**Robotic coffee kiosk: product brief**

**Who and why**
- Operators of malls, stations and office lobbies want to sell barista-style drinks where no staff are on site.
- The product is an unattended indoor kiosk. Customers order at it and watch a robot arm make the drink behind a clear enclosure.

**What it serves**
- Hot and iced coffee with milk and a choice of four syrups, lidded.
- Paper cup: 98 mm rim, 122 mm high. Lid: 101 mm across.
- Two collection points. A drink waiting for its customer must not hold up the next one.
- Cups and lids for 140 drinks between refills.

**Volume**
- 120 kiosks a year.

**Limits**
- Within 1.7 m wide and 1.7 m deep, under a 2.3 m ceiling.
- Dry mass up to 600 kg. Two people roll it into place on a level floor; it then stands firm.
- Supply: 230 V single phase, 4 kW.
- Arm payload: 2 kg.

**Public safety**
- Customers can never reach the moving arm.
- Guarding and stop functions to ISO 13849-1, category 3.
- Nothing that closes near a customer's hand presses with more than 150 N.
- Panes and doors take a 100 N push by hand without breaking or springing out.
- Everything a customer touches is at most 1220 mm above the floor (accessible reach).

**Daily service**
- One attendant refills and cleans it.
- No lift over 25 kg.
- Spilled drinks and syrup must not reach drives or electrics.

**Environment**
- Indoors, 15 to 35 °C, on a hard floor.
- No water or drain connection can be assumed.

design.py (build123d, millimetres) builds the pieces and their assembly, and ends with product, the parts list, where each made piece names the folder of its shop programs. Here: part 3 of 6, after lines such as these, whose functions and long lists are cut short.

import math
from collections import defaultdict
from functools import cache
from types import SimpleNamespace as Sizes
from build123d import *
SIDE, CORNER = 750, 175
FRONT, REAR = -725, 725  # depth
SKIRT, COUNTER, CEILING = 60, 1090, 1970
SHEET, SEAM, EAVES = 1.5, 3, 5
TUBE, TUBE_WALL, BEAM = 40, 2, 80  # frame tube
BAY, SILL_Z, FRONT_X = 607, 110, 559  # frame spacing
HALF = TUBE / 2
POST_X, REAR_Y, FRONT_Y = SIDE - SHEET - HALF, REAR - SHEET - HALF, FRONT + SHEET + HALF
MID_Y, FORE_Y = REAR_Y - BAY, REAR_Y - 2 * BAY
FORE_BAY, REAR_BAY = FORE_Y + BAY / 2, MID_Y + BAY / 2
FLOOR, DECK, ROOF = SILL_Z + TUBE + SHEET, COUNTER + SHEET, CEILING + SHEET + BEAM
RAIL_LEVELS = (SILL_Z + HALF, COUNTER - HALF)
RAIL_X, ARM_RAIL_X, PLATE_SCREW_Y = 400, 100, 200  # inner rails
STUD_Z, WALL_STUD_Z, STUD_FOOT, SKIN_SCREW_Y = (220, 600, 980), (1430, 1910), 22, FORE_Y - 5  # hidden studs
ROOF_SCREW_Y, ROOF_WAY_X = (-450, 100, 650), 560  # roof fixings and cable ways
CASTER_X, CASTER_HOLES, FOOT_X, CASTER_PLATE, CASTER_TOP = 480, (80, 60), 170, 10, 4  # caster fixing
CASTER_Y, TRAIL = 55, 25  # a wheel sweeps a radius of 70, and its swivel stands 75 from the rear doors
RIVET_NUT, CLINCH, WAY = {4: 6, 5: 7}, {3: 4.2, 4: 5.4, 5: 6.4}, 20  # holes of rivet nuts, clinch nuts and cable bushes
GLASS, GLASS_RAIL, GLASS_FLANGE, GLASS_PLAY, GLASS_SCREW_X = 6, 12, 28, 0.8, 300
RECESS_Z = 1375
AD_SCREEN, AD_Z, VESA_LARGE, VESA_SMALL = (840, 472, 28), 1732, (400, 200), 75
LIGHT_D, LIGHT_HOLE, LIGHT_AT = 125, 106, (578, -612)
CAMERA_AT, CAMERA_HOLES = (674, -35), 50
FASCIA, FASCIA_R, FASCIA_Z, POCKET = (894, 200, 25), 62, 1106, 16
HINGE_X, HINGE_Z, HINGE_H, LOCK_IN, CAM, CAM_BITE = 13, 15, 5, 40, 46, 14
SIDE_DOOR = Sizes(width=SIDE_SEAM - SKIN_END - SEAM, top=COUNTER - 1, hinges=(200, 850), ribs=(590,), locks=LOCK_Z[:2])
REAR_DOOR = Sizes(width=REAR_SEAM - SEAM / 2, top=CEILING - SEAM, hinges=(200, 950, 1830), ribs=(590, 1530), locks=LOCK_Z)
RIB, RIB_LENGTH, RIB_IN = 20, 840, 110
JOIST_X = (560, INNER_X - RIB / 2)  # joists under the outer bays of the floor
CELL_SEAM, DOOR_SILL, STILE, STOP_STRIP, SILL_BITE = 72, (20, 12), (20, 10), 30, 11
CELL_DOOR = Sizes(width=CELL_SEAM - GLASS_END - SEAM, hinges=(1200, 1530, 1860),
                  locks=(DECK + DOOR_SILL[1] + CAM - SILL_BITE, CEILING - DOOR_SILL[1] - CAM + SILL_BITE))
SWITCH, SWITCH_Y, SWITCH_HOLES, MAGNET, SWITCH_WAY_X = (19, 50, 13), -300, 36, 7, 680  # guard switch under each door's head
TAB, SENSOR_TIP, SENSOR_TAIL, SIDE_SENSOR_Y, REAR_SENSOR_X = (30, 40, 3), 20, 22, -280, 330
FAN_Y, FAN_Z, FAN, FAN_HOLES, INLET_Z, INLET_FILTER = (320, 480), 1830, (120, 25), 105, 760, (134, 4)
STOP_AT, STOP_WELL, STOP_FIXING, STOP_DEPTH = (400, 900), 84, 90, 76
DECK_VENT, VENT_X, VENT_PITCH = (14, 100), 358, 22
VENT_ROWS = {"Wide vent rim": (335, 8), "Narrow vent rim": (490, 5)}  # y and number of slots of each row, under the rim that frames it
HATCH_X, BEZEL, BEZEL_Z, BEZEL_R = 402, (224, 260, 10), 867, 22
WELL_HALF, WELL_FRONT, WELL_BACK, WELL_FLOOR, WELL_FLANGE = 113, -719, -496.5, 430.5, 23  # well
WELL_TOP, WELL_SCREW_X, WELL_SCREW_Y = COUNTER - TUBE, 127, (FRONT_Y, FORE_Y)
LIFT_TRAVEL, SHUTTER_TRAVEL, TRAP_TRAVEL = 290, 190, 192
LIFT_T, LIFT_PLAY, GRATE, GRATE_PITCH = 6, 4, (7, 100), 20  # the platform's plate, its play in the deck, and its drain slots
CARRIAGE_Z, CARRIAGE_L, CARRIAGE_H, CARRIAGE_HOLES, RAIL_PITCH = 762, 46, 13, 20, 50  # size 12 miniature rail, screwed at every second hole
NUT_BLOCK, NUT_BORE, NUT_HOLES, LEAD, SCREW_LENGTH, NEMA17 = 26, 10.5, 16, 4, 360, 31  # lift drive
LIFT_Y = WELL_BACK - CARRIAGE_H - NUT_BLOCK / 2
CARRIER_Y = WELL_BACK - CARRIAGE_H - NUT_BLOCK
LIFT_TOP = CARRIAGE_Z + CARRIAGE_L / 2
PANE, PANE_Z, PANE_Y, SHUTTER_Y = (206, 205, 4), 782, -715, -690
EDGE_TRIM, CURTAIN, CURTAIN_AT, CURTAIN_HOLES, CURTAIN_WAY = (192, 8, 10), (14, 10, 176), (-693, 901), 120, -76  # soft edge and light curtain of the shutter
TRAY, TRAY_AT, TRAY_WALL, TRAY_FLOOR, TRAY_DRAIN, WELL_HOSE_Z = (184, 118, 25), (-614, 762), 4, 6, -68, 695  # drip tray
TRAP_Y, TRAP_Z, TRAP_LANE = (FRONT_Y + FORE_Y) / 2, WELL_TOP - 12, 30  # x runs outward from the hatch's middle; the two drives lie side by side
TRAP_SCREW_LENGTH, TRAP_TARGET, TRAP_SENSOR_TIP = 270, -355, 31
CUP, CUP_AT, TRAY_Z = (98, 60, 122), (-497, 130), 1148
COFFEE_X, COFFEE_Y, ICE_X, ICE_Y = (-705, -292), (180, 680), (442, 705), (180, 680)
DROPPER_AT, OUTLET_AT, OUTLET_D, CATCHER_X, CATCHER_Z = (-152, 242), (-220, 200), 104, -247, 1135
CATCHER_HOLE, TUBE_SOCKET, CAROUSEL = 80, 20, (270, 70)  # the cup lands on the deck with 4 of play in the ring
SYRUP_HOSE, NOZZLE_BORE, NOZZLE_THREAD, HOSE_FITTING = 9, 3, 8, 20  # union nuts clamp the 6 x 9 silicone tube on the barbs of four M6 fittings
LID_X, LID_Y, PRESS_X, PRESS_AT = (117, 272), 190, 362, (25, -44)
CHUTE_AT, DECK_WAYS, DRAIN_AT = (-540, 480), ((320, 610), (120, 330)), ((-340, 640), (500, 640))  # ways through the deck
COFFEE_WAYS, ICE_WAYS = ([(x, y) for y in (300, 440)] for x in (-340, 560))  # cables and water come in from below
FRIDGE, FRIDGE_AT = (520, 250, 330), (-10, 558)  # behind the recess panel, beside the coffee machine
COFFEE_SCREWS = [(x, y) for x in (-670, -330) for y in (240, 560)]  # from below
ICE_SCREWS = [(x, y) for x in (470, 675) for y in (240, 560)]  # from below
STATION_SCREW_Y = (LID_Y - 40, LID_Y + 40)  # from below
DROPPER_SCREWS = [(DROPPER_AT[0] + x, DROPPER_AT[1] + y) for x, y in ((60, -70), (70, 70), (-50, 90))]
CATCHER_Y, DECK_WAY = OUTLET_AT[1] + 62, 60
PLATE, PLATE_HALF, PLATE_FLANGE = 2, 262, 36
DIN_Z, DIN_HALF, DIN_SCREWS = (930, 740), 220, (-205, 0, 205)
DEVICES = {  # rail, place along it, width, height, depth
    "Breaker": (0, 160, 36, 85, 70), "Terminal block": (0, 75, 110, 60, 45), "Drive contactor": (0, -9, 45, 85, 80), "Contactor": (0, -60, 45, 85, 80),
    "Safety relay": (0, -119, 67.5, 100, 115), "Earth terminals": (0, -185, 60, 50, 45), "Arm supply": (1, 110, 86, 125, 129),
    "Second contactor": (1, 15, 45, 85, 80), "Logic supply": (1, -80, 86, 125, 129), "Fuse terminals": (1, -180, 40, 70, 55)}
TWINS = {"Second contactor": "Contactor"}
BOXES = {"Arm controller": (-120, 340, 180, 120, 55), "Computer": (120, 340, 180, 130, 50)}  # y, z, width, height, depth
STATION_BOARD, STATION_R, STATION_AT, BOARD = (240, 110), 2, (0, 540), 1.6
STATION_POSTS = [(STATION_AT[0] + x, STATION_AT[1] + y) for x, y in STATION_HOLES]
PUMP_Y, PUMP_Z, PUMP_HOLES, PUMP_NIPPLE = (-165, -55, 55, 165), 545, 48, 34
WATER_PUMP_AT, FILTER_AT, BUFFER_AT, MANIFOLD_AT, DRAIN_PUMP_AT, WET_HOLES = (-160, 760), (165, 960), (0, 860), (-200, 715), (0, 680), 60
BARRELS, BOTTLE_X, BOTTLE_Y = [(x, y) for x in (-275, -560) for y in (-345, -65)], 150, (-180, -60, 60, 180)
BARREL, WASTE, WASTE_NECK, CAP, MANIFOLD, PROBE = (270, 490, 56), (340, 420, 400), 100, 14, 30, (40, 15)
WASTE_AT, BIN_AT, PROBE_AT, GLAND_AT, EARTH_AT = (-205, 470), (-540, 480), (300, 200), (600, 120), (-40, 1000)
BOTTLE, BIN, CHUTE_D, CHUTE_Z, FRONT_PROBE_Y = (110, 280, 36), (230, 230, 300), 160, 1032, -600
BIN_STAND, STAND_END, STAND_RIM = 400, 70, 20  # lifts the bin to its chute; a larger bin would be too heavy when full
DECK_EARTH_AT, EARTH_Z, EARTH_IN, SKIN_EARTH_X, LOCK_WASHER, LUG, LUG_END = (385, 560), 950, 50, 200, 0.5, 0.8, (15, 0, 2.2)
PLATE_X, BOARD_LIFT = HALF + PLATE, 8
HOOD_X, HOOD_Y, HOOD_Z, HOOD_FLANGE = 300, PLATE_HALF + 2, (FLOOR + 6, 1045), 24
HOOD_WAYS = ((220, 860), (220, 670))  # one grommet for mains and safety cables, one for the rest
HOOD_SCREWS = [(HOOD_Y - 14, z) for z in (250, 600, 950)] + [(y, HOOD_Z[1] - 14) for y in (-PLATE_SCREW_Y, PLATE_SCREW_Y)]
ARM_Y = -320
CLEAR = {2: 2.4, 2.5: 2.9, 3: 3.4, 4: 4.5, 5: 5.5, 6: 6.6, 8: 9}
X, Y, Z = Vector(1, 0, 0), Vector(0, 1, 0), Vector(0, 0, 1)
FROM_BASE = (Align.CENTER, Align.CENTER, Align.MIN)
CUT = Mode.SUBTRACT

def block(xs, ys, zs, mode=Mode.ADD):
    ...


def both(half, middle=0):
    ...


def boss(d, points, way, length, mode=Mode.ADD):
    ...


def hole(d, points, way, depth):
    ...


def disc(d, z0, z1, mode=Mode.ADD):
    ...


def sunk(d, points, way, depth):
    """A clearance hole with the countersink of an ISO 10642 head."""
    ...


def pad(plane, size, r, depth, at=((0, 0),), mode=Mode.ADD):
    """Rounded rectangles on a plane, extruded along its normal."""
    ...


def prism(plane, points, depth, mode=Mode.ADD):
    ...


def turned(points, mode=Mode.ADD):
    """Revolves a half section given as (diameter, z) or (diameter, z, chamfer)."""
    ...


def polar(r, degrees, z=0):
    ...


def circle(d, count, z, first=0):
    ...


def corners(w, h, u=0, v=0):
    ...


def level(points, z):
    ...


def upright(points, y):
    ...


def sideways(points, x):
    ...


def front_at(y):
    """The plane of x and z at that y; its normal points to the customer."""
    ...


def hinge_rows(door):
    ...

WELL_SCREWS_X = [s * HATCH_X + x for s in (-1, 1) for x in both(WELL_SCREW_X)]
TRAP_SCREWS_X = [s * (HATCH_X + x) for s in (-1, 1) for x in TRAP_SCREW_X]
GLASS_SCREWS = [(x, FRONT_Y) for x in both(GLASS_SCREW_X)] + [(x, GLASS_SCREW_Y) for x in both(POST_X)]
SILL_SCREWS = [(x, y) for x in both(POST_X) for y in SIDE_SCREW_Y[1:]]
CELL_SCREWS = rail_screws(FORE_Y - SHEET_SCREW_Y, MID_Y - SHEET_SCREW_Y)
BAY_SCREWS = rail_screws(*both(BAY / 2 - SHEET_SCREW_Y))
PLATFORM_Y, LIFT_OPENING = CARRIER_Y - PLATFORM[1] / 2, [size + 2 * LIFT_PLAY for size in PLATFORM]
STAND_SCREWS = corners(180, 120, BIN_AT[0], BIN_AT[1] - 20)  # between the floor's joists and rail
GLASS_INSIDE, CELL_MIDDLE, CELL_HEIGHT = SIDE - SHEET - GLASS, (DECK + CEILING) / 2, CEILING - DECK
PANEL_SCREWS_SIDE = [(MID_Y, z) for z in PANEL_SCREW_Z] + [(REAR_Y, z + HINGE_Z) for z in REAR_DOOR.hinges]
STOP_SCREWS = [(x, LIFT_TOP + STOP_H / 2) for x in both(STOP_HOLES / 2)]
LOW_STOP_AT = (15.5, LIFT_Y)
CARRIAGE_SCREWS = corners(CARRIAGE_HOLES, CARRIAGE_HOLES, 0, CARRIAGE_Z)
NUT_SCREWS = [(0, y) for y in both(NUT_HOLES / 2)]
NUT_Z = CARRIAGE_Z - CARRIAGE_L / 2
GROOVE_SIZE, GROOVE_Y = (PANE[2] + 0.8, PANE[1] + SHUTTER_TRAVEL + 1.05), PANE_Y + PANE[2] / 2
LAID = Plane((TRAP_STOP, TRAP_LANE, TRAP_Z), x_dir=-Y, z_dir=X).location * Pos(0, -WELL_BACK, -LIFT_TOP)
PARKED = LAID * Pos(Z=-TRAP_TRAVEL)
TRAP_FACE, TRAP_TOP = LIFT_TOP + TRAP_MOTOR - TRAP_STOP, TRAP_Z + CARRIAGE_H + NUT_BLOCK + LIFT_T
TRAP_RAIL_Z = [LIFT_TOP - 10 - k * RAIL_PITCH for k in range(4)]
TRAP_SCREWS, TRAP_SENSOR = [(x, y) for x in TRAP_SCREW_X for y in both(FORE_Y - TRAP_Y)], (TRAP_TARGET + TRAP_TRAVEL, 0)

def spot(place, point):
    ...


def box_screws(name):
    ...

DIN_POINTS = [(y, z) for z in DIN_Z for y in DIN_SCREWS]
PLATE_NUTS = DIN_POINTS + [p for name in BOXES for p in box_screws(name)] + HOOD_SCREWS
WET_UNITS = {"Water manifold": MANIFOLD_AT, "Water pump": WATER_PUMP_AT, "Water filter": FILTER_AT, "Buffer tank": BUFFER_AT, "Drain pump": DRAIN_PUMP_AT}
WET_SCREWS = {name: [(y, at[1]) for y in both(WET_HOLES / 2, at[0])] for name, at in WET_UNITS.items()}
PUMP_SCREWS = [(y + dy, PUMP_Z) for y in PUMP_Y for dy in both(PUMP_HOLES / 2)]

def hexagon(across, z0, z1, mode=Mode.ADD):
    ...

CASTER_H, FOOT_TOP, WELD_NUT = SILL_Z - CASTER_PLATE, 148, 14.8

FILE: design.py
@cache
def make_levelling_foot():  # drawn wound up; wound down it lifts the casters by up to 16
    with BuildPart() as part:
        turned([(0, 32), (60, 32), (60, 40), (24, 50), (16, 50), (16, FOOT_TOP), (0, FOOT_TOP)])
        hexagon(24, 48, 60)
    return part.part


@cache
def make_hinge_leaf(moving):
    s, span = (1 if moving else -1), HINGE_Z + 10
    knuckles = [both(span / 2 - 0.1)] if moving else [(-span, -span / 2), (span / 2, span)]
    with BuildPart() as part:
        block((s * (HINGE_H + 0.3), s * (HINGE_X + 10)), (-HINGE_H, 0), both(span))
        for low, high in knuckles:
            block((0, s * (HINGE_H + 1)), (-HINGE_H, -0.2), (low, high))
            boss(2 * HINGE_H - 0.4, [(0, -HINGE_H, low)], Z, high - low)
        boss(4 + 0.1 * moving, [(0, -HINGE_H, -span)], Z, 2 * span, CUT if moving else Mode.ADD)
        sunk(5, [(s * HINGE_X, -HINGE_H, z) for z in both(HINGE_Z)], Y, HINGE_H)
    return part.part


LOCK_GRIP = {"Lock": TUBE + SHEET + 0.5, "Short lock": GLASS + DOOR_SILL[0] + 0.5}


@cache
def make_lock_body(kind):
    grip = LOCK_GRIP[kind]
    with BuildPart() as part:
        turned([(16.1, 4), (26, 4, 1.5), (26, 0), (20, 0), (20, 0.1 - grip), (12.1, 0.1 - grip), (12.1, 0), (16.1, 0)])
    return part.part


@cache
def make_lock_plug(kind):
    grip = LOCK_GRIP[kind]
    with BuildPart() as part:
        turned([(0, 3.5), (16, 3.5), (16, 0.1), (12, 0.1), (12, -grip), (0, -grip)])
        block(both(4), both(4), (-grip - 2.8, -grip))
        block(both(1), both(4), (-4, 3.5), CUT)  # keyway
        disc(4, -grip - 2.8, 8 - grip, CUT)
    return part.part


@cache
def make_lock_cam():
    with BuildPart() as part:
        pad(Plane.XY.offset(-3), (CAM + 9, 18), 5, 3, [(CAM / 2 - 4.5, 0)])
        block(both(4.05), both(4.05), (-3, 0), CUT)
    return part.part


@cache
def make_sensor(tip=SENSOR_TIP):
    with BuildPart() as part:
        disc(12, -SENSOR_TAIL, tip)
        hexagon(17, 0, 4)
    return part.part


SWITCH_FACE = GLASS_INSIDE - MAGNET - 2 - POST_X


@cache
def make_guard_switch():
    with BuildPart() as part:
        pad(Plane.XY.offset(-SWITCH[2]), SWITCH, 2, SWITCH[2], [(SWITCH_FACE - SWITCH[0] / 2, 0)])
        hole(CLEAR[4], [(0, y, 0) for y in both(SWITCH_HOLES / 2)], -Z, SWITCH[2])
    return part.part


@cache
def make_guard_magnet():
    with BuildPart() as part:
        pad(Plane.XY, (SWITCH[1], SWITCH[2] - 2), 2, MAGNET)
    return part.part


@cache
def make_stop_housing():
    with BuildPart() as part:
        pad(Plane.XY, (STOP_FIXING + 18, STOP_FIXING + 18), 8, 10)
        disc(STOP_WELL + 6, 0, 36)
        disc(30, 36, STOP_DEPTH)  # contact block
        disc(STOP_WELL, 0, 33, CUT)
        hole(4, level(corners(STOP_FIXING, STOP_FIXING), 0), Z, 10)
    return part.part


@cache
def make_stop_button():
    with BuildPart() as part:
        turned([(0, 1), (40, 1, 4), (40, 13), (22, 15), (22, 25), (32, 25), (32, 33), (0, 33)])
    return part.part


@cache
def make_cable_bush():
    with BuildPart() as part:
        turned([(WAY - 4, -SHEET), (WAY + 0.1, -SHEET), (WAY + 0.1, 0), (WAY + 4, 0), (WAY + 4, 1.5), (WAY - 4, 1.5)])
    return part.part


@cache
def make_gland():
    with BuildPart() as part:
        turned([(12, -13), (20, -13), (20, 0), (23, 0), (23, 26, 3), (12, 26)])
        hexagon(24, 0, 5)
        disc(12, -13, 26, CUT)
    return part.part


@cache
def make_drain_fitting():
    with BuildPart() as part:
        turned([(6, 1.5), (20, 1.5, 1), (20, 0), (12, 0), (12, -12), (9, -12), (9, -26), (6, -26)])
    return part.part


FUNNEL_X, FUNNEL_TOP, SPIGOT = WELL_HALF + TRAY_DRAIN, TRAY_AT[1] - WELL_HOSE_Z - 12, 32


@cache
def make_drain_funnel():
    with BuildPart() as part:
        turned([(0, -8), (16, -8), (16, 22), (44, FUNNEL_TOP - 8), (44, FUNNEL_TOP), (0, FUNNEL_TOP)])
        for d, start, length in ((16, 0, FUNNEL_X), (28, FUNNEL_X - 4, 4), (20, FUNNEL_X, 14), (9, FUNNEL_X, SPIGOT)):
            boss(d, [(-start, 0, 0)], -X, length)
        turned([(0, -3.5), (10, -3.5), (10, 22), (40, FUNNEL_TOP - 7), (40, FUNNEL_TOP), (0, FUNNEL_TOP)], CUT)
        hole(6, [(0, 0, 0)], -X, FUNNEL_X + SPIGOT)
    return part.part


@cache
def make_hose_fitting():  # its union nut is drawn as one with it
    with BuildPart() as part:
        turned([(0, -6), (6, -6), (6, 0), (11, 0), (11, 6), (14, 6), (14, HOSE_FITTING - 3, 1), (SYRUP_HOSE, HOSE_FITTING - 3), (SYRUP_HOSE, 9), (6.6, 9), (6.6, HOSE_FITTING - 4),
                (7.4, HOSE_FITTING - 4), (6, HOSE_FITTING), (0, HOSE_FITTING)])
        hexagon(12, 1, 5)
        disc(NOZZLE_BORE, -6, HOSE_FITTING, CUT)
    return part.part


@cache
def make_inlet_filter():  # the mesh between its bars is left off
    size, t = INLET_FILTER
    with BuildPart() as part:
        pad(Plane.XY, (size, size), 6, t)
        pad(Plane.XY, (size / 2 - 11,) * 2, 3, t, corners(size / 2 - 8, size / 2 - 8), CUT)
    return part.part


@cache
def make_grommet():
    with BuildPart() as part:
        turned([(DECK_WAY - 8, SHEET + 3), (DECK_WAY + 8, SHEET + 3, 1), (DECK_WAY + 8, SHEET), (DECK_WAY, SHEET), (DECK_WAY, 0), (DECK_WAY + 1.4, 0), (DECK_WAY - 1, -3), (DECK_WAY - 8, -3)])
    return part.part


@cache
def make_fan():
    with BuildPart() as part:
        pad(Plane.XY, (FAN[0], FAN[0]), 6, FAN[1])
        disc(FAN[0] - 4, 0, FAN[1], CUT)
        disc(44, 0, 24)
        with PolarLocations(39, 4, 45):
            Box(42, 5, 3, align=FROM_BASE)  # struts
        with Locations((0, 0, 14)), PolarLocations(38, 7):
            Box(36, 24, 1.5, rotation=(35, 0, 0))  # blades
        hole(CLEAR[4], level(corners(FAN_HOLES, FAN_HOLES), 0), Z, FAN[1])
    return part.part


@cache
def make_downlight():
    with BuildPart() as part:
        turned([(0, 40), (80, 40), (LIGHT_HOLE - 0.4, 12), (LIGHT_HOLE - 0.4, 0), (LIGHT_D, 0), (LIGHT_D, -3), (LIGHT_D - 14, -7), (0, -10)])
        turned([(LIGHT_D - 24, -10), (LIGHT_D - 24, -5), (LIGHT_D - 21, -5), (LIGHT_D - 21, -10)], CUT)  # seam between trim ring and diffuser
        for s in (-1, 1):  # spring clips
            prism(front_at(5), [(s * 50, SHEET + 0.05), (s * (LIGHT_HOLE / 2 + 0.6), SHEET + 0.05), (s * 50, 12)], 10)
    return part.part


@cache
def make_camera():
    with BuildPart() as part:
        turned([(0, 0), (92, 0), (92, -44, 6), (62, -52), (62, -60), (72, -64), (68, -80), (58, -84), (56, -96), (0, -96)])
        with Locations((0, 0, -96)):
            Sphere(25)
        hole(4, [(0, y, 0) for y in both(CAMERA_HOLES / 2)], -Z, 9)
    return part.part


@cache
def make_ad_screen():
    with BuildPart() as part:
        pad(Plane.XY, AD_SCREEN, 2, AD_SCREEN[2])
        hole(6, level(corners(*VESA_LARGE), 0), Z, 12)  # VESA 400 x 200
    return part.part


@cache
def make_panel_unit(size, window, r, holes):
    """The case of the order screen or the card reader, with a rebate for its window."""
    with BuildPart() as part:
        pad(Plane.XY, size, r, POCKET + 1)
        pad(Plane.XY.offset(POCKET - 1), (window[0] + 2.4, window[1] + 2.4), 1, 2, mode=CUT)
        hole(4, level(holes, 0), Z, 7)
    return part.part


@cache
def make_window(size):
    with BuildPart() as part:
        pad(Plane.XY.offset(POCKET - 1), size, 1, 2)
    return part.part


@cache
def make_cup():
    rim, base, height = CUP
    with BuildPart() as part:
        turned([(0, 0), (base, 0), (rim - 5, height - 3), (rim, height - 3), (rim, height), (rim - 6.5, height), (base - 1.6, 1), (0, 1)])
        taper = math.degrees(math.atan((rim - 5 - base) / 2 / (height - 3)))
        with Locations((0, 0, (height - 3) / 2)), PolarLocations((rim - 5 + base) / 4, 30):
            Box(0.8, 2.5, height - 16, rotation=(0, taper, 0))  # ribs
    return part.part


@cache
def make_coffee_machine():
    top = DECK + 520
    with BuildPart() as part:
        pad(Plane.XY.offset(DECK), (COFFEE_X[1] - COFFEE_X[0], COFFEE_Y[1] - COFFEE_Y[0]), 12, top - DECK, [(sum(COFFEE_X) / 2, sum(COFFEE_Y) / 2)])
        block((-668, -432), (COFFEE_Y[0], COFFEE_Y[0] + 45), (DECK, 1300), CUT)  # cup niche
        for x in (COFFEE_X[0] + 18, COFFEE_X[1] - 18):
            block(both(1.5, x), (COFFEE_Y[0], COFFEE_Y[0] + 3), (TRAY_Z, top), CUT)  # seams of the corner trims
        pad(front_at(COFFEE_Y[0]), (250, 160), 8, 20, [(CUP_AT[0], 1510)])  # its own display
        hole(150, [(*CHUTE_AT, DECK)], Z, 120)  # grounds chute
        hole(6, level(COFFEE_SCREWS, DECK), Z, 14)
    return part.part


@cache
def make_coffee_niche():
    with BuildPart() as part:
        block((-668, -432), (COFFEE_Y[0] + 42, COFFEE_Y[0] + 45), (TRAY_Z, 1300))
        block(both(30, CUP_AT[0]), (CUP_AT[1] - 20, COFFEE_Y[0]), (1302, 1327))  # nozzles under the spout
    return part.part


@cache
def make_coffee_spout():
    with BuildPart() as part:
        pad(front_at(COFFEE_Y[0]), (88, 47), 4, 80, [(CUP_AT[0], 1350.5)])
    return part.part


@cache
def make_coffee_tray():
    with BuildPart() as part:
        pad(Plane.XY.offset(DECK + 8), (COFFEE_X[1] - COFFEE_X[0], 130), 10, TRAY_Z - DECK - 8, [(sum(COFFEE_X) / 2, COFFEE_Y[0] - 65)])
        chamfer([edge for edge in part.edges().group_by(Axis.Z)[-1]], 5)  # bevelled rim
        block((-668, -432), (COFFEE_Y[0] - 20, COFFEE_Y[0] + 45), (DECK + 8, TRAY_Z))
        boss(74, [(-600, CUP_AT[1], TRAY_Z)], Z, 9)  # cup rests
        boss(30, [(-652, CUP_AT[1] - 40, TRAY_Z)], Z, 4)
    return part.part


@cache
def make_hopper():
    with BuildPart() as part:
        pad(Plane.XY, (160, 240), 20, 130)
    return part.part


@cache
def make_ice_maker():
    width, middle = ICE_X[1] - ICE_X[0], sum(ICE_X) / 2
    with BuildPart() as part:
        pad(Plane.XY.offset(DECK), (width, ICE_Y[1] - ICE_Y[0]), 8, 640, [(middle, sum(ICE_Y) / 2)])
        pad(Plane.XY.offset(DECK + 14), (width, 110), 8, 60, [(middle, ICE_Y[0] - 50)])  # drip tray
        block(both(80, middle), (ICE_Y[0] - 80, ICE_Y[0]), (RECESS_Z + 10, RECESS_Z + 130))  # chute
        hole(6, level(ICE_SCREWS, DECK), Z, 14)
    return part.part


CUP_TUBES = [Vector(DROPPER_AT) + polar((Vector(OUTLET_AT) - Vector(DROPPER_AT)).length, turn, RECESS_Z + SHEET + CAROUSEL[1] - TUBE_SOCKET) for turn in (212, 302, 32, 122)]


@cache
def make_cup_dropper():
    top = RECESS_Z + SHEET
    with BuildPart() as part:
        boss(CAROUSEL[0], [(*DROPPER_AT, top)], Z, CAROUSEL[1])  # carousel
        hole(OUTLET_D + 0.6, CUP_TUBES, Z, TUBE_SOCKET)
        boss(OUTLET_D, [(*OUTLET_AT, top)], -Z, 28)
        hole(OUTLET_D, [(*OUTLET_AT, top - 10)], -Z, 4)  # seam over the outlet's ring
        boss(OUTLET_D - 3, [(*OUTLET_AT, top - 10)], -Z, 4)
        hole(CUP[0] + 1, [(*OUTLET_AT, top - 28)], Z, 28 + CAROUSEL[1])
        hole(4, level(DROPPER_SCREWS, top), Z, 10)
    return part.part


@cache
def make_cup_tube():  # holds fifty cups; it lifts out of its socket and is filled outside
    with BuildPart() as part:
        turned([(OUTLET_D - 4, 0), (OUTLET_D, 0), (OUTLET_D, 480), (OUTLET_D - 4, 480)])
    return part.part


@cache
def make_lid_dispenser():
    with BuildPart() as part:
        pad(Plane.XY, (118, 130), 8, 560)
        block(both(59), (-65, -63), both(1.5, RECESS_Z - DECK - 16), CUT)  # seam under the head's cover
        hole(102, [(0, 0, 560)], -Z, 290)  # lid magazine
        prism(Plane.YZ.offset(-54), [(-65, 236), (-150, 216), (-150, 230), (-65, 250)], 108)  # chute from which the cup's rim draws a lid
        hole(4, [(0, y - LID_Y, 0) for y in STATION_SCREW_Y], Z, 10)
    return part.part


@cache
def make_lid_press():
    with BuildPart() as part:
        block((-18, 76), (-85, 60), (0, 14))
        block((38, 76), (20, 60), (14, 560))
        block((-18, 76), (-85, 60), (330, 560))  # head
        boss(94, [(*PRESS_AT, 330)], -Z, 30)
        hole(4, [(0, y - LID_Y, 0) for y in STATION_SCREW_Y], Z, 10)
    return part.part


@cache
def make_rail(travel, holes):
    with BuildPart() as part:
        block(both(6), (WELL_BACK - 8, WELL_BACK), (NUT_Z - travel - 2, LIFT_TOP))
        hole(3.5, [(0, WELL_BACK, z) for z in holes], -Y, 8)
        hole(6, [(0, WELL_BACK - 3.5, z) for z in holes], -Y, 8)
    return part.part


@cache
def make_lift_carriage():
    with BuildPart() as part:
        block(both(13.5), (WELL_BACK - CARRIAGE_H, WELL_BACK - 3), both(CARRIAGE_L / 2, CARRIAGE_Z))
        block(both(6.03), (WELL_BACK - 8.03, WELL_BACK), both(CARRIAGE_L, CARRIAGE_Z), CUT)
        hole(3, upright(CARRIAGE_SCREWS, WELL_BACK - CARRIAGE_H), Y, 3.5)
    return part.part


@cache
def make_stepper(length):
    with BuildPart() as part:
        pad(Plane.XY.offset(-length), (42.3, 42.3), 5, length)
        disc(22, 0, 2)
        disc(8.1, -0.75 * length, 2, CUT)
        hole(3, level(corners(NEMA17, NEMA17), 0), -Z, 4.5)
    return part.part


@cache
def make_lead_screw(motor, length):
    with BuildPart() as part:
        disc(8, -0.75 * motor, length)
    return part.part


@cache
def make_edge_trim():
    (length, width, height), top = EDGE_TRIM, PANE_Z + PANE[1]
    with BuildPart() as part:
        pad(Plane.YZ.offset(-length / 2), (width, height), 3, length, [(GROOVE_Y, top - 1)])
        block(both(length / 2), (PANE_Y, PANE_Y + PANE[2]), (top - height, top), CUT)
    return part.part


@cache
def make_curtain_bar():
    depth, width, height = CURTAIN
    with BuildPart() as part:
        block((-depth, 0), both(width / 2), both(height / 2))
        pad(Plane.YZ.offset(-depth), (width - 4, height - 6), 1, 1, mode=CUT)  # window
        hole(3, [(0, 0, z) for z in both(CURTAIN_HOLES / 2)], -X, 7.5)
    return part.part


@cache
def make_lead_nut():
    with BuildPart() as part:
        turned([(8.1, -3.5), (22, -3.5), (22, 0), (10.2, 0), (10.2, 11.5), (8.1, 11.5)])
        hole(3.5, level(NUT_SCREWS, 0), -Z, 3.5)
    return part.part


@cache
def make_din_rail():
    z = 7.5
    with BuildPart() as part:
        prism(Plane.YZ.offset(-DIN_HALF), [(-17.5, z), (-12.5, z), (-12.5, 1), (12.5, 1), (12.5, z), (17.5, z), (17.5, z - 1), (13.5, z - 1), (13.5, 0), (-13.5, 0), (-13.5, z - 1), (-17.5, z - 1)], 2 * DIN_HALF)
        hole(CLEAR[4], [(x, 0, 0) for x in DIN_SCREWS], Z, 1)
    return part.part


@cache
def make_rail_device(name):
    """A device that clips on the 35 mm top-hat rail."""
    _, _, width, height, depth = DEVICES[name]
    with BuildPart() as part:
        block(both(width / 2), both(height / 2), (7.5, depth - 15))
        block(both(width / 2), both(22.5), (depth - 15, depth))
        for s in (-1, 1):
            prism(Plane.YZ.offset(-width / 2), [(s * 17.55, 7.5), (s * 17.55, 6.45), (s * 16.9, 6.45), (s * 17.8, 4), (s * 19.5, 4), (s * 19.5, 7.5)], width)
    return part.part


@cache
def make_control_box(name):
    y, z, width, height, depth = BOXES[name]
    with BuildPart() as part:
        block(both(width / 2 - 10), both(height / 2 + 16), (0, 2))
        pad(Plane.XY, (width, height), 4, depth)
        hole(CLEAR[4], [(u - y, v - z, 0) for u, v in box_screws(name)], Z, 2)
    return part.part


@cache
def make_syrup_pump():
    with BuildPart() as part:
        pad(Plane.XY, (PUMP_HOLES + 10, 14), 5, 2.5)
        disc(40, 0, 24)
        disc(32, -45, 0)
        boss(14, [(0, -PUMP_NIPPLE, 12)], Y, 2 * PUMP_NIPPLE)  # nipples with union nuts
        hole(CLEAR[3], circle(PUMP_HOLES, 2, 0), Z, 2.5)
    return part.part


@cache
def make_wet_unit(name):
    with BuildPart() as part:
        if name == "Buffer tank":
            pad(Plane.XY, (190, 220), 20, 130)
        elif name == "Water manifold":
            pad(Plane.XY, (WET_HOLES + 24, MANIFOLD), 4, MANIFOLD)
        else:
            pad(Plane.XY, (WET_HOLES + 24, 70), 8, 96)
            boss(*((88, [(0, -35, 50)], -Y, 290) if name == "Water filter" else (62, [(0, -35, 48)], -Y, 100)))
        hole(5, circle(WET_HOLES, 2, 0), Z, 10)
    return part.part


@cache
def make_vessel(d, height, neck):
    """A bottle or barrel with an open neck."""
    shoulder = height - 0.3 * d
    with BuildPart() as part:
        turned([(0, 0), (d, 0, 8), (d, shoulder), (neck, height - 25), (neck, height), (neck - 4, height), (neck - 4, height - 26), (d - 4, shoulder - 1), (d - 4, 2, 7), (0, 2)])
    return part.part


@cache
def make_waste_barrel():
    shoulder = WASTE[2] - 25
    with BuildPart() as part:
        pad(Plane.XY, WASTE, 30, shoulder)
        disc(WASTE_NECK, shoulder, WASTE[2])
        pad(Plane.XY.offset(3), (WASTE[0] - 6, WASTE[1] - 6), 27, shoulder - 6, mode=CUT)
        disc(WASTE_NECK - 4, shoulder - 3, WASTE[2], CUT)
    return part.part


def neck_cap(neck, opening):
    """A cap that lies on a neck's mouth at z = 0."""
    turned([(opening, 0), (neck + 0.4, 0), (neck + 0.4, -18), (neck + 6, -18), (neck + 6, CAP, 2), (opening, CAP)])


@cache
def make_suction_lance():
    _, height, neck = BARREL
    with BuildPart() as part:
        neck_cap(neck, 0)
        disc(12, 20 - height, 0)
        disc(28, 20 - height, 60 - height)  # float valve and switch
    return part.part


@cache
def make_syrup_cap():
    with BuildPart() as part:
        neck_cap(BOTTLE[2], 0)
        disc(8, 8 - BOTTLE[1], 0)  # dip tube
    return part.part


FLOAT_X = 36


@cache
def make_waste_cap():
    with BuildPart() as part:
        neck_cap(WASTE_NECK, 50)
        boss(8, [(FLOAT_X, 0, 0)], -Z, 70)
        boss(22, [(FLOAT_X, 0, -70)], -Z, 25)  # float
        boss(14, [(-FLOAT_X, 0, 0)], -Z, WASTE[2] - 10)  # dip tube of the drain pump
    return part.part


@cache
def make_grounds_bin():
    with BuildPart() as part:
        pad(Plane.XY, BIN, 30, BIN[2])
        pad(Plane.XY.offset(2.5), (BIN[0] - 5, BIN[1] - 5), 27.5, BIN[2], mode=CUT)
    return part.part


@cache
def make_bin_lid():
    neck = CHUTE_Z - FLOOR - BIN_STAND - BIN[2]
    with BuildPart() as part:
        pad(Plane.XY.offset(-15), (BIN[0] + 5, BIN[1] + 5), 32.5, 17)
        pad(Plane.XY.offset(-15), (BIN[0] + 1, BIN[1] + 1), 30.5, 15, mode=CUT)
        disc(CHUTE_D + 14, 0, neck)
        disc(CHUTE_D + 10, 0, neck, CUT)
    return part.part


@cache
def make_chute_sleeve():
    low = CHUTE_Z + 5 - COUNTER
    with BuildPart() as part:
        turned([(CHUTE_D, 0), (CHUTE_D + 30, 0), (CHUTE_D + 30, -2), (CHUTE_D + 4, -2), (CHUTE_D + 4, low), (CHUTE_D, low)])
    return part.part


@cache
def make_refrigerator():
    with BuildPart() as part:
        pad(Plane.XY, FRIDGE, 10, FRIDGE[2])
        block(both(FRIDGE[0]), both(2, FRIDGE[1] / 2 - 45), (FRIDGE[2] - 6, FRIDGE[2]), CUT)  # door gap
        block(both(60), (FRIDGE[1] / 2 - 20, FRIDGE[1] / 2), (FRIDGE[2] - 70, FRIDGE[2] - 40), CUT)  # grip
    return part.part


# ================================================================ where each copy sits, what holds it, and when it goes in
AT, BODIES = defaultdict(list), defaultdict(list, frame=[])
JOINS, JOINTS, STOPS, COUPLES, DRIVES, GROUPS, ORDER, CABLES = [], [], [], [], [], [], [], []
SCREWS, ASIDE, EARTHS = {}, {}, {}
SCREW_NAMES = {"ISO4762": "Cap screw M", "ISO7380": "Button screw M", "ISO10642": "Sunk screw M", "ISO4017": "Bolt M", "TAPPING": "Tapping screw ",
               "FLANGED": "Flanged screw M", "SECURE": "Security screw M"}
HERE = Location()


def tidy(v):
    return [round(c, 4) + 0.0 for c in Vector(v)]


def frame_at(origin, z_dir, x_dir=None):
    return Plane(origin, x_dir=x_dir, z_dir=z_dir).location


def along(place, way):
    return spot(place, way) - place.position


def fit(piece, place=HERE, body="frame"):
    AT[piece].append(place)
    BODIES[body].append(f"{piece}-{len(AT[piece])}")
    return BODIES[body][-1]


def join(a, b, how):
    JOINS.append([a, b, how])


def listed(copies):
    """The copies of one step; a group is complete once it is put."""
    names = [copies] if isinstance(copies, str) else list(copies)
    GROUPS.extend({"group": name[1:], "steps": ASIDE.pop(name[1:])} for name in names if name[0] == "@")
    return names


def put(steps, copies, way=Z, travel=200):
    steps.append({"put": listed(copies), "from": tidy(way), "travel": travel})
    return copies


def lead_in(steps, copies, *moves):
    """Copies that leave their place by several straight moves."""
    steps.append({"put": listed(copies), "path": [tidy(m) for m in moves]})
    return copies


def group(name):
    return ASIDE.setdefault(name, [])


def screws(steps, kind, d, length, points, way, place=HERE, body="frame", path=()):
    """Screws whose heads bear at the points and whose shanks go that way; a path leads to those deep inside."""
    # Those of the arm, gripper, lifts, locks and casters go in with medium threadlocker
    name = f"{SCREW_NAMES[kind]}{d}x{length}"
    SCREWS[name] = (kind, d, length)
    copies = [fit(name, place * frame_at(p, -way), body) for p in points]
    return lead_in(steps, copies, *path) if path else put(steps, copies, along(place, -way), length + 6)


def nuts(steps, d, points, way, place=HERE, body="frame", travel=25, path=()):
    copies = [fit(f"Nut M{d}", place * frame_at(p, way), body) for p in points]
    return lead_in(steps, copies, *path) if path else put(steps, copies, along(place, way), travel)


def joint(name, kind, on, moves, at, axis, **more):
    JOINTS.append({"name": name, "type": kind, "on": on, "moves": moves, "at": tidy(at), "axis": tidy(axis), **more})


def stop(name, at, a, b):
    STOPS.append({"joint": name, "at": at, "between": [a, b]})


def cable(d, finish, points, bodies=("frame",)):
    """A cable through corner points, each rounded to three diameters; the last body named carries the remaining points."""
    points = [Vector(p) for p in points]
    points = [p for k, p in enumerate(points) if k == 0 or (p - points[k - 1]).length > 0.01]
    ways = [(b - a).normalized() for a, b in zip(points, points[1:])]
    owner = lambda k: bodies[min(k, len(bodies) - 1)]
    through = [(owner(0), points[0], ways[0])]
    for k, (a, b) in enumerate(zip(ways, ways[1:]), 1):
        back = 3 * d * math.tan(math.radians(a.get_angle(b)) / 2)
        through += [(owner(k), points[k] - a * back, a), (owner(k), points[k] + b * back, b)]
    through.append((owner(len(points)), points[-1], ways[-1]))
    through = [s for k, s in enumerate(through) if k == 0 or (s[1] - through[k - 1][1]).length > 0.5]
    CABLES.append({"d": d, "finish": finish, "through": [[body, tidy(p), tidy(w)] for body, p, w in through]})


def squared(start, *moves):
    """Corner points from a start and moves such as ("x", 500), each to a new value of one coordinate."""
    points = [Vector(start)]
    for axis, value in moves:
        point = Vector([value if name == axis else c for name, c in zip("xyz", points[-1])])
        points += [point] * (point != points[-1])
    return points


def fit_sensor(steps, piece, place, through):
    """An M12 sensor whose front nut bears at the place, with its second nut behind a sheet or tab; the two nuts set its gap."""
    put(steps, fit(piece, place), along(place, Z), 30)
    nuts(steps, 12, [-Z * through], -Z, place)


def fit_clinch_nuts(steps, d, sheet, points, way, place=HERE, body="frame"):
    """Self-clinching nuts on the side of a sheet that looks that way; the hardened kind in stainless steel."""
    for name in put(steps, [fit(f"Clinch nut M{d}", place * frame_at(p, way), body) for p in points], along(place, way), 12):
        join(name, sheet, "press")


def fit_bush(steps, sheet, point, way):
    join(put(steps, fit("Cable bush", frame_at(point, way)), way, 12), sheet, "press")


def fit_earth(steps, name, sheet, place, body="frame"):
    """A stud that is welded on and masked before coating, with toothed washer, ring lug and nut."""
    way, lug = along(place, Z), place * Pos(Z=2 + LOCK_WASHER)
    join(put(steps, fit("Earth stud", place, body), way, 15), sheet, "weld")
    put(steps, fit("Earth lock washer", place * Pos(Z=2), body), way, 15)
    put(steps, fit("Earth lug", lug, body), way, 15)
    nuts(steps, 4, [Z * LUG], Z, lug, body, 15)
    EARTHS[name] = (spot(lug, LUG_END), body)


# ---------------------------------------------------------------- frame
DOOR_SENSORS = [Plane((s * (SIDE - SHEET - SENSOR_TIP - 2), SIDE_SENSOR_Y, WELL_TOP - TAB[1] / 2), x_dir=Y * s, z_dir=X * s) for s in (-1, 1)]
DOOR_SENSORS += [Plane((s * REAR_SENSOR_X, REAR - SHEET - SENSOR_TIP - 2, WELL_TOP - TAB[1] / 2), x_dir=-X, z_dir=Y) for s in (-1, 1)]

def fit_rivet_nuts(post, tubes):
    """Rivet nuts, set after coating: M5 in the posts, and M4 in the nearest of the level tubes, each given by its middle and direction."""
    for s in (-1, 1):
        outer = [(FORE_Y, (SKIN_SCREW_Y, z)) for z in STUD_Z] + [(y, (y, z)) for y, z in PANEL_SCREWS_SIDE + [(MID_Y, z) for z in hinge_rows(SIDE_DOOR)]]
        outer += [(MID_Y, (CELL_SEAM + HINGE_X, z)) for z in hinge_rows(CELL_DOOR)]
        rear = [(REAR_Y, (s * POST_X, REAR_Y + HALF, z)) for z in hinge_rows(REAR_DOOR)]
        for way, seats in ((X * s, [(y, (s * (POST_X + HALF), *at)) for y, at in outer]), (Y, rear)):
            for name, (y, _) in zip(put(ORDER, [fit("Rivet nut M5", frame_at(at, -way)) for _, at in seats], way, 20), seats):
                join(name, post[s, y], "crimp")
    fore, rear = ([(x, y + bay) for x, y in BAY_SCREWS] for bay in (FORE_BAY, REAR_BAY))
    plates = [(x, y) for x, bay in ((RAIL_X, FORE_BAY), (0, REAR_BAY)) for y in both(PLATE_SCREW_Y, bay)]
    wells, roof = [(x, y) for x in WELL_SCREWS_X + TRAP_SCREWS_X for y in WELL_SCREW_Y], [(x, y) for x in both(POST_X) for y in ROOF_SCREW_Y]
    for points, z, way in ((fore + rear + plates, SILL_Z + TUBE, Z), (plates + wells, WELL_TOP, -Z), (CELL_SCREWS + rear + GLASS_SCREWS + SILL_SCREWS, COUNTER, Z),
                           (CELL_SCREWS + GLASS_SCREWS[2:] + SILL_SCREWS, CEILING + SHEET, -Z), (roof, ROOF, Z)):
        seats = [Vector(p) for p in level(points, z)]
        for name, at in zip(put(ORDER, [fit("Rivet nut M4", frame_at(at, -way)) for at in seats], way, 20), seats):
            join(name, min(tubes, key=lambda tube: (round((at - tubes[tube][0]).cross(tubes[tube][1]).length, 1), (at - tubes[tube][0]).length)), "crimp")


def fit_frame():
    steps, post, cross, rail = group("frame"), {}, {}, {}

    def welded(piece, place, *others):
        name = fit(piece, place)
        for other in others:
            join(name, other, "weld")  # MAG, in a jig
        return name

    for s in (-1, 1):
        post[s, REAR_Y] = fit("Rear post", Pos(s * POST_X, REAR_Y) * Rot(Z=45 - 45 * s))
        post[s, MID_Y] = fit("Middle post", Pos(s * POST_X, MID_Y))
        post[s, FORE_Y] = fit("Side post", Pos(s * POST_X, FORE_Y) * Rot(Z=90 - 90 * s))
        post[s, FRONT_Y] = fit("Front post", Pos(s * FRONT_X, FRONT_Y))
    put(steps, post.values(), Z, 100)
    low, high = RAIL_LEVELS
    faces = {(0, REAR_BAY, low): Z, (RAIL_X, FORE_BAY, low): Z, (0, REAR_BAY, high): -Z, (RAIL_X, FORE_BAY, high): -Z, (-POST_X, FORE_BAY, high): Z, (POST_X, FORE_BAY, high): Z}
    for z in RAIL_LEVELS:
        for y in (FRONT_Y, FORE_Y, MID_Y, REAR_Y):
            cross[y, z] = welded("Front rail" if y == FRONT_Y else "Cross rail", frame_at((0, y, z), X, Y), post[-1, y], post[1, y])
        put(steps, [cross[y, z] for y in (FRONT_Y, FORE_Y, MID_Y, REAR_Y)], Z, 2000)
        new = [welded("Stub rail", frame_at((s * FRONT_X, 0, z), Y, X), post[s, FRONT_Y], cross[FORE_Y, z]) for s in (-1, 1)]
        for y in (FORE_BAY, REAR_BAY):
            for x in (*both(POST_X), *both(RAIL_X), *(both(ARM_RAIL_X) if (y, z) == (FORE_BAY, high) else (0,))):
                ends = [post[round(x / POST_X), end] if abs(x) == POST_X else cross[end, z] for end in both(BAY / 2, y)]
                piece = "Short rail" if (x, y, z) not in faces else "Side rail" if abs(x) == POST_X else "Drilled rail"
                rail[x, y, z] = welded(piece, frame_at((x, y, z), Y, faces.get((x, y, z), X)), *ends)
                new.append(rail[x, y, z])
        put(steps, new, Z, 2000)
        if z == low:
            put(steps, [welded("Floor joist", frame_at((s * x, y, SILL_Z + TUBE - RIB / 2), Y, X), *[cross[end, z] for end in both(BAY / 2, y)])
                        for s in (-1, 1) for x in JOIST_X for y in (FORE_BAY, REAR_BAY)], Z, 2000)
            put(steps, welded("Nose plate", Pos(Z=FLOOR - SHEET), cross[FRONT_Y, z], cross[FORE_Y, z], *new[:2]), Z, 2000)
    plate = put(steps, welded("Arm plate", Pos(0, ARM_Y, COUNTER), *[rail[x, FORE_BAY, high] for x in both(ARM_RAIL_X)]), Z, 1000)
    beam_z = CEILING + SHEET + BEAM / 2
    beams = put(steps, [welded("Roof beam", frame_at((s * POST_X, 0, beam_z), Y, Z), post[s, MID_Y], post[s, REAR_Y]) for s in (-1, 1)], Z, 100)
    joists = {y: welded("Cross beam", frame_at((0, y, beam_z), X, Y), *beams) for y in (FORE_Y, MID_Y, REAR_Y)}
    put(steps, joists.values(), Z, 100)
    casters = [(s, y, Pos(s * CASTER_X, y - CASTER_Y)) for s in (-1, 1) for y in (FORE_Y, REAR_Y)]
    pads = put(steps, [welded("Caster plate", at * Pos(Z=SILL_Z - CASTER_PLATE / 2) * Rot(Y=90 - 90 * s), cross[y, low]) for s, y, at in casters], -Z, 50)
    feet = [at * Pos(s * FOOT_X, 0) for s, _, at in casters]
    put(steps, [welded("Weld nut", place * Pos(Z=CASTER_H - WELD_NUT), host) for place, host in zip(feet, pads)], -Z, 30)
    hosts = [rail[-POST_X, FORE_BAY, high], rail[POST_X, FORE_BAY, high], cross[REAR_Y, high], cross[REAR_Y, high]]
    for plane, host in zip(DOOR_SENSORS, hosts):
        put(steps, welded("Sensor tab", plane.location, host), plane.z_dir, 60)
    put(ORDER, "@frame")
    fit_rivet_nuts(post, {**{name: (Vector(0, y, z), X) for (y, z), name in cross.items()}, **{name: (Vector(at), Y) for at, name in rail.items()},
                          **{name: (Vector(x, 0, beam_z), Y) for x, name in zip(both(POST_X), beams)}, **{name: (Vector(0, y, beam_z), X) for y, name in joists.items()}})
    for y in (FORE_Y, MID_Y):
        for s in (-1, 1):
            fit_bush(ORDER, joists[y], (ROOF_WAY_X, y + s * HALF, beam_z), Y * s)
    put(ORDER, [fit("Caster", at) for _, _, at in casters], -Z, 50)
    screws(ORDER, "ISO4017", 8, 12, [spot(at, (x, y, CASTER_H - CASTER_TOP)) for _, _, at in casters for x, y in corners(*CASTER_HOLES)], Z)
    for k, place in enumerate(feet, 1):
        foot = group(f"foot {k}")
        put(foot, fit("Levelling foot", place))
        nuts(foot, 16, [(0, 0, CASTER_H - WELD_NUT - 8)], Z, place, travel=80)
        put(ORDER, f"@foot {k}", -Z, 80)
    for y in (FORE_BAY, REAR_BAY):
        lead_in(ORDER, fit("Floor plate", Pos(0, y, FLOOR - SHEET)), Z * 10, Y * 1400)
        screws(ORDER, "FLANGED", 4, 12, level(BAY_SCREWS, FLOOR), -Z, Pos(Y=y))
    return plate


# ---------------------------------------------------------------- equipment under the deck
ELECTRICS, WET = Pos(RAIL_X, FORE_BAY), Pos(0, REAR_BAY)
GLAND, WASTE_GLAND = (Vector(GLAND_AT[0], bay + GLAND_AT[1], FLOOR) for bay in (FORE_BAY, REAR_BAY))


def on_plate(plate, at, lift=0):
    return plate * frame_at((PLATE_X + lift, *at), X, Y)


def bolt_plate(plate):
    screws(ORDER, "FLANGED", 4, 12, [(0, y, FLOOR + PLATE) for y in both(PLATE_SCREW_Y)], -Z, plate)
    screws(ORDER, "FLANGED", 4, 12, [(0, y, WELL_TOP - PLATE) for y in both(PLATE_SCREW_Y)], Z, plate)


def fit_electrics():
    steps = group("electrical plate")
    plate = put(steps, fit("Electrical plate", ELECTRICS))
    for name in put(steps, [fit("Clinch standoff M3x10", on_plate(ELECTRICS, at, -PLATE)) for at in STATION_POSTS], -X, 20):
        join(name, plate, "press")
    fit_clinch_nuts(steps, 4, plate, sideways(PLATE_NUTS, HALF), -X, ELECTRICS)
    rails = put(steps, [fit("DIN rail", on_plate(ELECTRICS, (0, z))) for z in DIN_Z], X, 20)
    screws(steps, "ISO7380", 4, 6, sideways(DIN_POINTS, PLATE_X + 1), -X, ELECTRICS)
    fit_earth(steps, "plate", plate, ELECTRICS * frame_at((PLATE_X, *EARTH_AT), X, Z))
    for name, box in BOXES.items():
        put(steps, fit(name, on_plate(ELECTRICS, box[:2])), X, 80)
        screws(steps, "ISO7380", 4, 6, sideways(box_screws(name), PLATE_X + 2), -X, ELECTRICS)
    put(steps, fit("Station board", on_plate(ELECTRICS, STATION_AT, BOARD_LIFT)), X, 80)
    screws(steps, "ISO7380", 3, 6, sideways(STATION_POSTS, PLATE_X + BOARD_LIFT + BOARD), -X, ELECTRICS)
    hood = put(steps, fit("Mains hood", ELECTRICS), X, 80)
    screws(steps, "ISO7380", 4, 6, sideways(HOOD_SCREWS, PLATE_X + SHEET), -X, ELECTRICS)
    for name in put(steps, [fit("Grommet", ELECTRICS * frame_at(at, Y)) for at in upright(HOOD_WAYS, HOOD_Y - SHEET / 2)], Y, 20):
        join(name, hood, "snap")
    lead_in(ORDER, "@electrical plate", Y * 1250)
    bolt_plate(ELECTRICS)
    for name, (row, y, *_) in DEVICES.items():
        join(put(ORDER, fit(TWINS.get(name, name), on_plate(ELECTRICS, (y, DIN_Z[row]))), X, 400), rails[row], "snap")
    put(ORDER, [fit("Cable gland", Pos(at)) for at in (GLAND, WASTE_GLAND)], Z, 30)
    nuts(ORDER, 20, [at - Z * SHEET for at in (GLAND, WASTE_GLAND)], -Z)


def fit_pumps():
    steps = group("pump plate")
    fit_clinch_nuts(steps, 3, put(steps, fit("Pump plate", WET)), sideways(PUMP_SCREWS, HALF), -X, WET)
    put(steps, [fit("Syrup pump", on_plate(WET, (y, PUMP_Z))) for y in PUMP_Y], X, 80)
    screws(steps, "ISO7380", 3, 6, sideways(PUMP_SCREWS, PLATE_X + 2.5), -X, WET)
    for name, at in WET_UNITS.items():
        way, seat, head = (-X, HALF, PLATE_X) if name in ("Water manifold", "Drain pump") else (X, PLATE_X, HALF)
        put(steps, fit(name, WET * frame_at((seat, *at), way, Y)), way, 150)
        screws(steps, "ISO7380", 5, 10, sideways(WET_SCREWS[name], head), way, WET)
    lead_in(ORDER, "@pump plate", Y * 700)
    bolt_plate(WET)


def fit_tank(piece, cap, at, height, floor, way, lift=10, base=FLOOR):
    """A tank that is capped outside and slid in."""
    name = f"{piece} {len(AT[piece]) + 1}"
    steps = group(name)
    tank = put(steps, fit(piece, Pos(*at, base)))
    join(put(steps, fit(cap, Pos(*at, base + height)), Z, height), tank, "rests")
    lead_in(ORDER, f"@{name}", Z * lift, way * 700)
    join(tank, floor, "rests")


def fit_stores():
    front, rear = "Floor plate-1", "Floor plate-2"
    for at in BARRELS:
        fit_tank("Water barrel", "Suction lance", at, BARREL[1], front, -X)
    fit_tank("Waste barrel", "Waste cap", WASTE_AT, WASTE[2], rear, Y)
    for y in BOTTLE_Y:
        fit_tank("Syrup bottle", "Syrup cap", (BOTTLE_X, REAR_BAY + y), BOTTLE[1], rear, Y)
    join(lead_in(ORDER, fit("Chute sleeve", Pos(*CHUTE_AT, COUNTER)), -Z * 50, Y * 700), "Rear deck-1", "glue")
    steps = group("bin stand")
    stand = put(steps, fit("Bin stand", Pos(*BIN_AT, FLOOR)))
    shelves = put(steps, [fit("Bin shelf", Pos(*BIN_AT, FLOOR + BIN_STAND)), fit("Bin shelf", Pos(*BIN_AT, FLOOR) * Rot(Y=180))], Y, 250)
    for shelf in shelves:
        join(shelf, stand, "weld")  # spot welds
    lead_in(ORDER, "@bin stand", Z * 10, Y * 700)
    screws(ORDER, "TAPPING", 4.2, 9.5, level(STAND_SCREWS, FLOOR + SHEET), -Z, path=(Z * 30, Y * 700))
    fit_tank("Grounds bin", "Bin lid", BIN_AT, BIN[2], shelves[0], Y, 4, FLOOR + BIN_STAND)
    join(lead_in(ORDER, fit("Leak probe", Pos(*PROBE_AT, FLOOR)), Z * 10, Y * 700), rear, "rests")
    join(lead_in(ORDER, fit("Refrigerator", Pos(*FRIDGE_AT, DECK)), Z * 10, Y * 700), "Rear deck-1", "rests")
    for at in CUP_TUBES:
        join(lead_in(ORDER, fit("Cup tube", Pos(at)), Z * (TUBE_SOCKET + 5), Y * 700), "Cup dropper-1", "rests")


def fit_decks():
    deck = lead_in(ORDER, fit("Front deck", Pos(Z=COUNTER)), Z * 5, -Y * 900)
    screws(ORDER, "FLANGED", 4, 12, level(CELL_SCREWS, DECK), -Z)
    for name in lead_in(ORDER, [fit("Deck rim", Pos(x, PLATFORM_Y, DECK)) for x in both(HATCH_X)], Z * 10, -Y * 300):
        join(name, deck, "glue")  # food-grade adhesive sealant
    steps = group("rear deck")
    deck = put(steps, fit("Rear deck", Pos(Z=COUNTER)))
    fit_earth(steps, "deck", deck, Pos(*DECK_EARTH_AT, DECK))
    for rim, (y, count) in VENT_ROWS.items():
        join(put(steps, fit(rim, Pos(VENT_X - VENT_PITCH * (count - 1) / 2, y, DECK)), Z, 20), deck, "glue")  # food-grade adhesive sealant
    for at in level(COFFEE_WAYS + ICE_WAYS, COUNTER):
        fit_bush(steps, deck, at, -Z)
    lead_in(ORDER, "@rear deck", Z * 5, Y * 700)
    screws(ORDER, "FLANGED", 4, 12, level(BAY_SCREWS, DECK), -Z, Pos(Y=REAR_BAY))
    for name in put(ORDER, [fit("Grommet", Pos(*at, COUNTER)) for at in DECK_WAYS], Z, 20):
        join(name, deck, "snap")


# ---------------------------------------------------------------- cup lifts, traps and shutters
# Pieces, then newtons rated and at the peak, and mm a second. A lift's driver is set to its peak; a flat motor gives no more than its own
LIFT_DRIVE = (("Stepper", "Lead screw", "Lead nut"), (50, 100, 100))
SHUTTER_DRIVE, TRAP_DRIVE = ((("Flat stepper", screw, "Flat lead nut"), (25, 60, 80)) for screw in ("Shutter screw", "Trap screw"))


def fit_drive(steps, body, drive, face, wall, nut_at, travel, *path, **more):
    """A stepper behind a wall, with its screw and nut; a travel toward the motor is negative."""
    (pieces, ratings), out = drive, along(face, Z)
    motor, screw, nut = put(steps, [fit(*copy) for copy in zip(pieces, (face, face, nut_at), ("frame", f"{body} screw", body))], -out, 420)
    screws(steps, "ISO4762", 3, 5, level(corners(NEMA17, NEMA17), wall), -Z, face, path=path)
    joint(body, "slide", "frame", body, face.position, out * math.copysign(1, travel), range=[0, abs(travel)], **more)
    joint(f"{body} screw", "hinge", "frame", f"{body} screw", face.position, out)
    COUPLES.append({"follows": f"{body} screw", "drive": body, "ratio": 360 / LEAD, "between": [screw, nut], "unit": True})
    DRIVES.append({"joint": body, "by": [motor, screw], **dict(zip(("rated", "peak", "speed"), ratings))})


def trap_frame(s):
    return Pos(s * HATCH_X, TRAP_Y) * Rot(Z=90 - 90 * s)


def fit_trap(side, s):
    trap, here = f"{side} trap", trap_frame(s)
    steps, laid, parked = group(trap), here * LAID, here * PARKED
    out, aside, nut_at = along(here, X), along(here, Y), parked * Pos(0, LIFT_Y, NUT_Z)
    base = put(steps, fit("Trap base", here))
    rest = put(steps, fit("Clinch standoff M3x20", laid * Pos(*LOW_STOP_AT, TRAP_FACE)), -out, 40)
    join(rest, base, "press")
    fit_clinch_nuts(steps, 3, base, [(0, WELL_BACK + PLATE, z) for z in TRAP_RAIL_Z], Y, laid)
    _, carriage = put(steps, [fit("Trap rail", laid), fit("Lift carriage", parked, trap)], Z, 60)
    screws(steps, "ISO4762", 3, 8, [(0, WELL_BACK - 3.5, z) for z in TRAP_RAIL_Z], Y, laid)
    fit_drive(steps, trap, TRAP_DRIVE, laid * Pos(0, LIFT_Y, TRAP_FACE), PLATE, nut_at, TRAP_TRAVEL, out * 8, aside * 150, after={f"{side} lift": LIFT_TRAVEL})
    nut_block = put(steps, fit("Nut block", parked * Pos(0, LIFT_Y, CARRIAGE_Z), trap), out, 300)
    screws(steps, "ISO4762", 3, 10, level(NUT_SCREWS, -3.5), Z, nut_at, trap, (-out * 11, aside * 150))  # the nut is wound out along its screw for the key
    end_stop = put(steps, fit("Lift stop", laid), out, 40)
    screws(steps, "TAPPING", 2.9, 9.5, upright(STOP_SCREWS, WELL_BACK + PLATE), -Y, laid)
    fit_sensor(steps, "Trap sensor", here * Pos(*TRAP_SENSOR, TRAP_Z), PLATE)
    leaf = group(f"{trap} leaf")
    put(leaf, fit("Trap", here, trap))
    screws(leaf, "ISO4017", 8, 10, [(TRAP_TARGET, 0, TRAP_TOP - LIFT_T)], Z, here, trap)
    put(steps, f"@{trap} leaf", Z, 30)
    screws(steps, "ISO4762", 3, 35, upright(CARRIAGE_SCREWS, CARRIER_Y - LIFT_T), Y, parked, trap)
    stop(trap, 0, nut_block, rest)
    stop(trap, TRAP_TRAVEL, carriage, end_stop)
    lead_in(ORDER, f"@{trap}", -Z * 70, -Y * 300)
    screws(ORDER, "FLANGED", 4, 12, level(TRAP_SCREWS, WELL_TOP - PLATE), Z, here, path=(-Z * 150, -Y * 300))
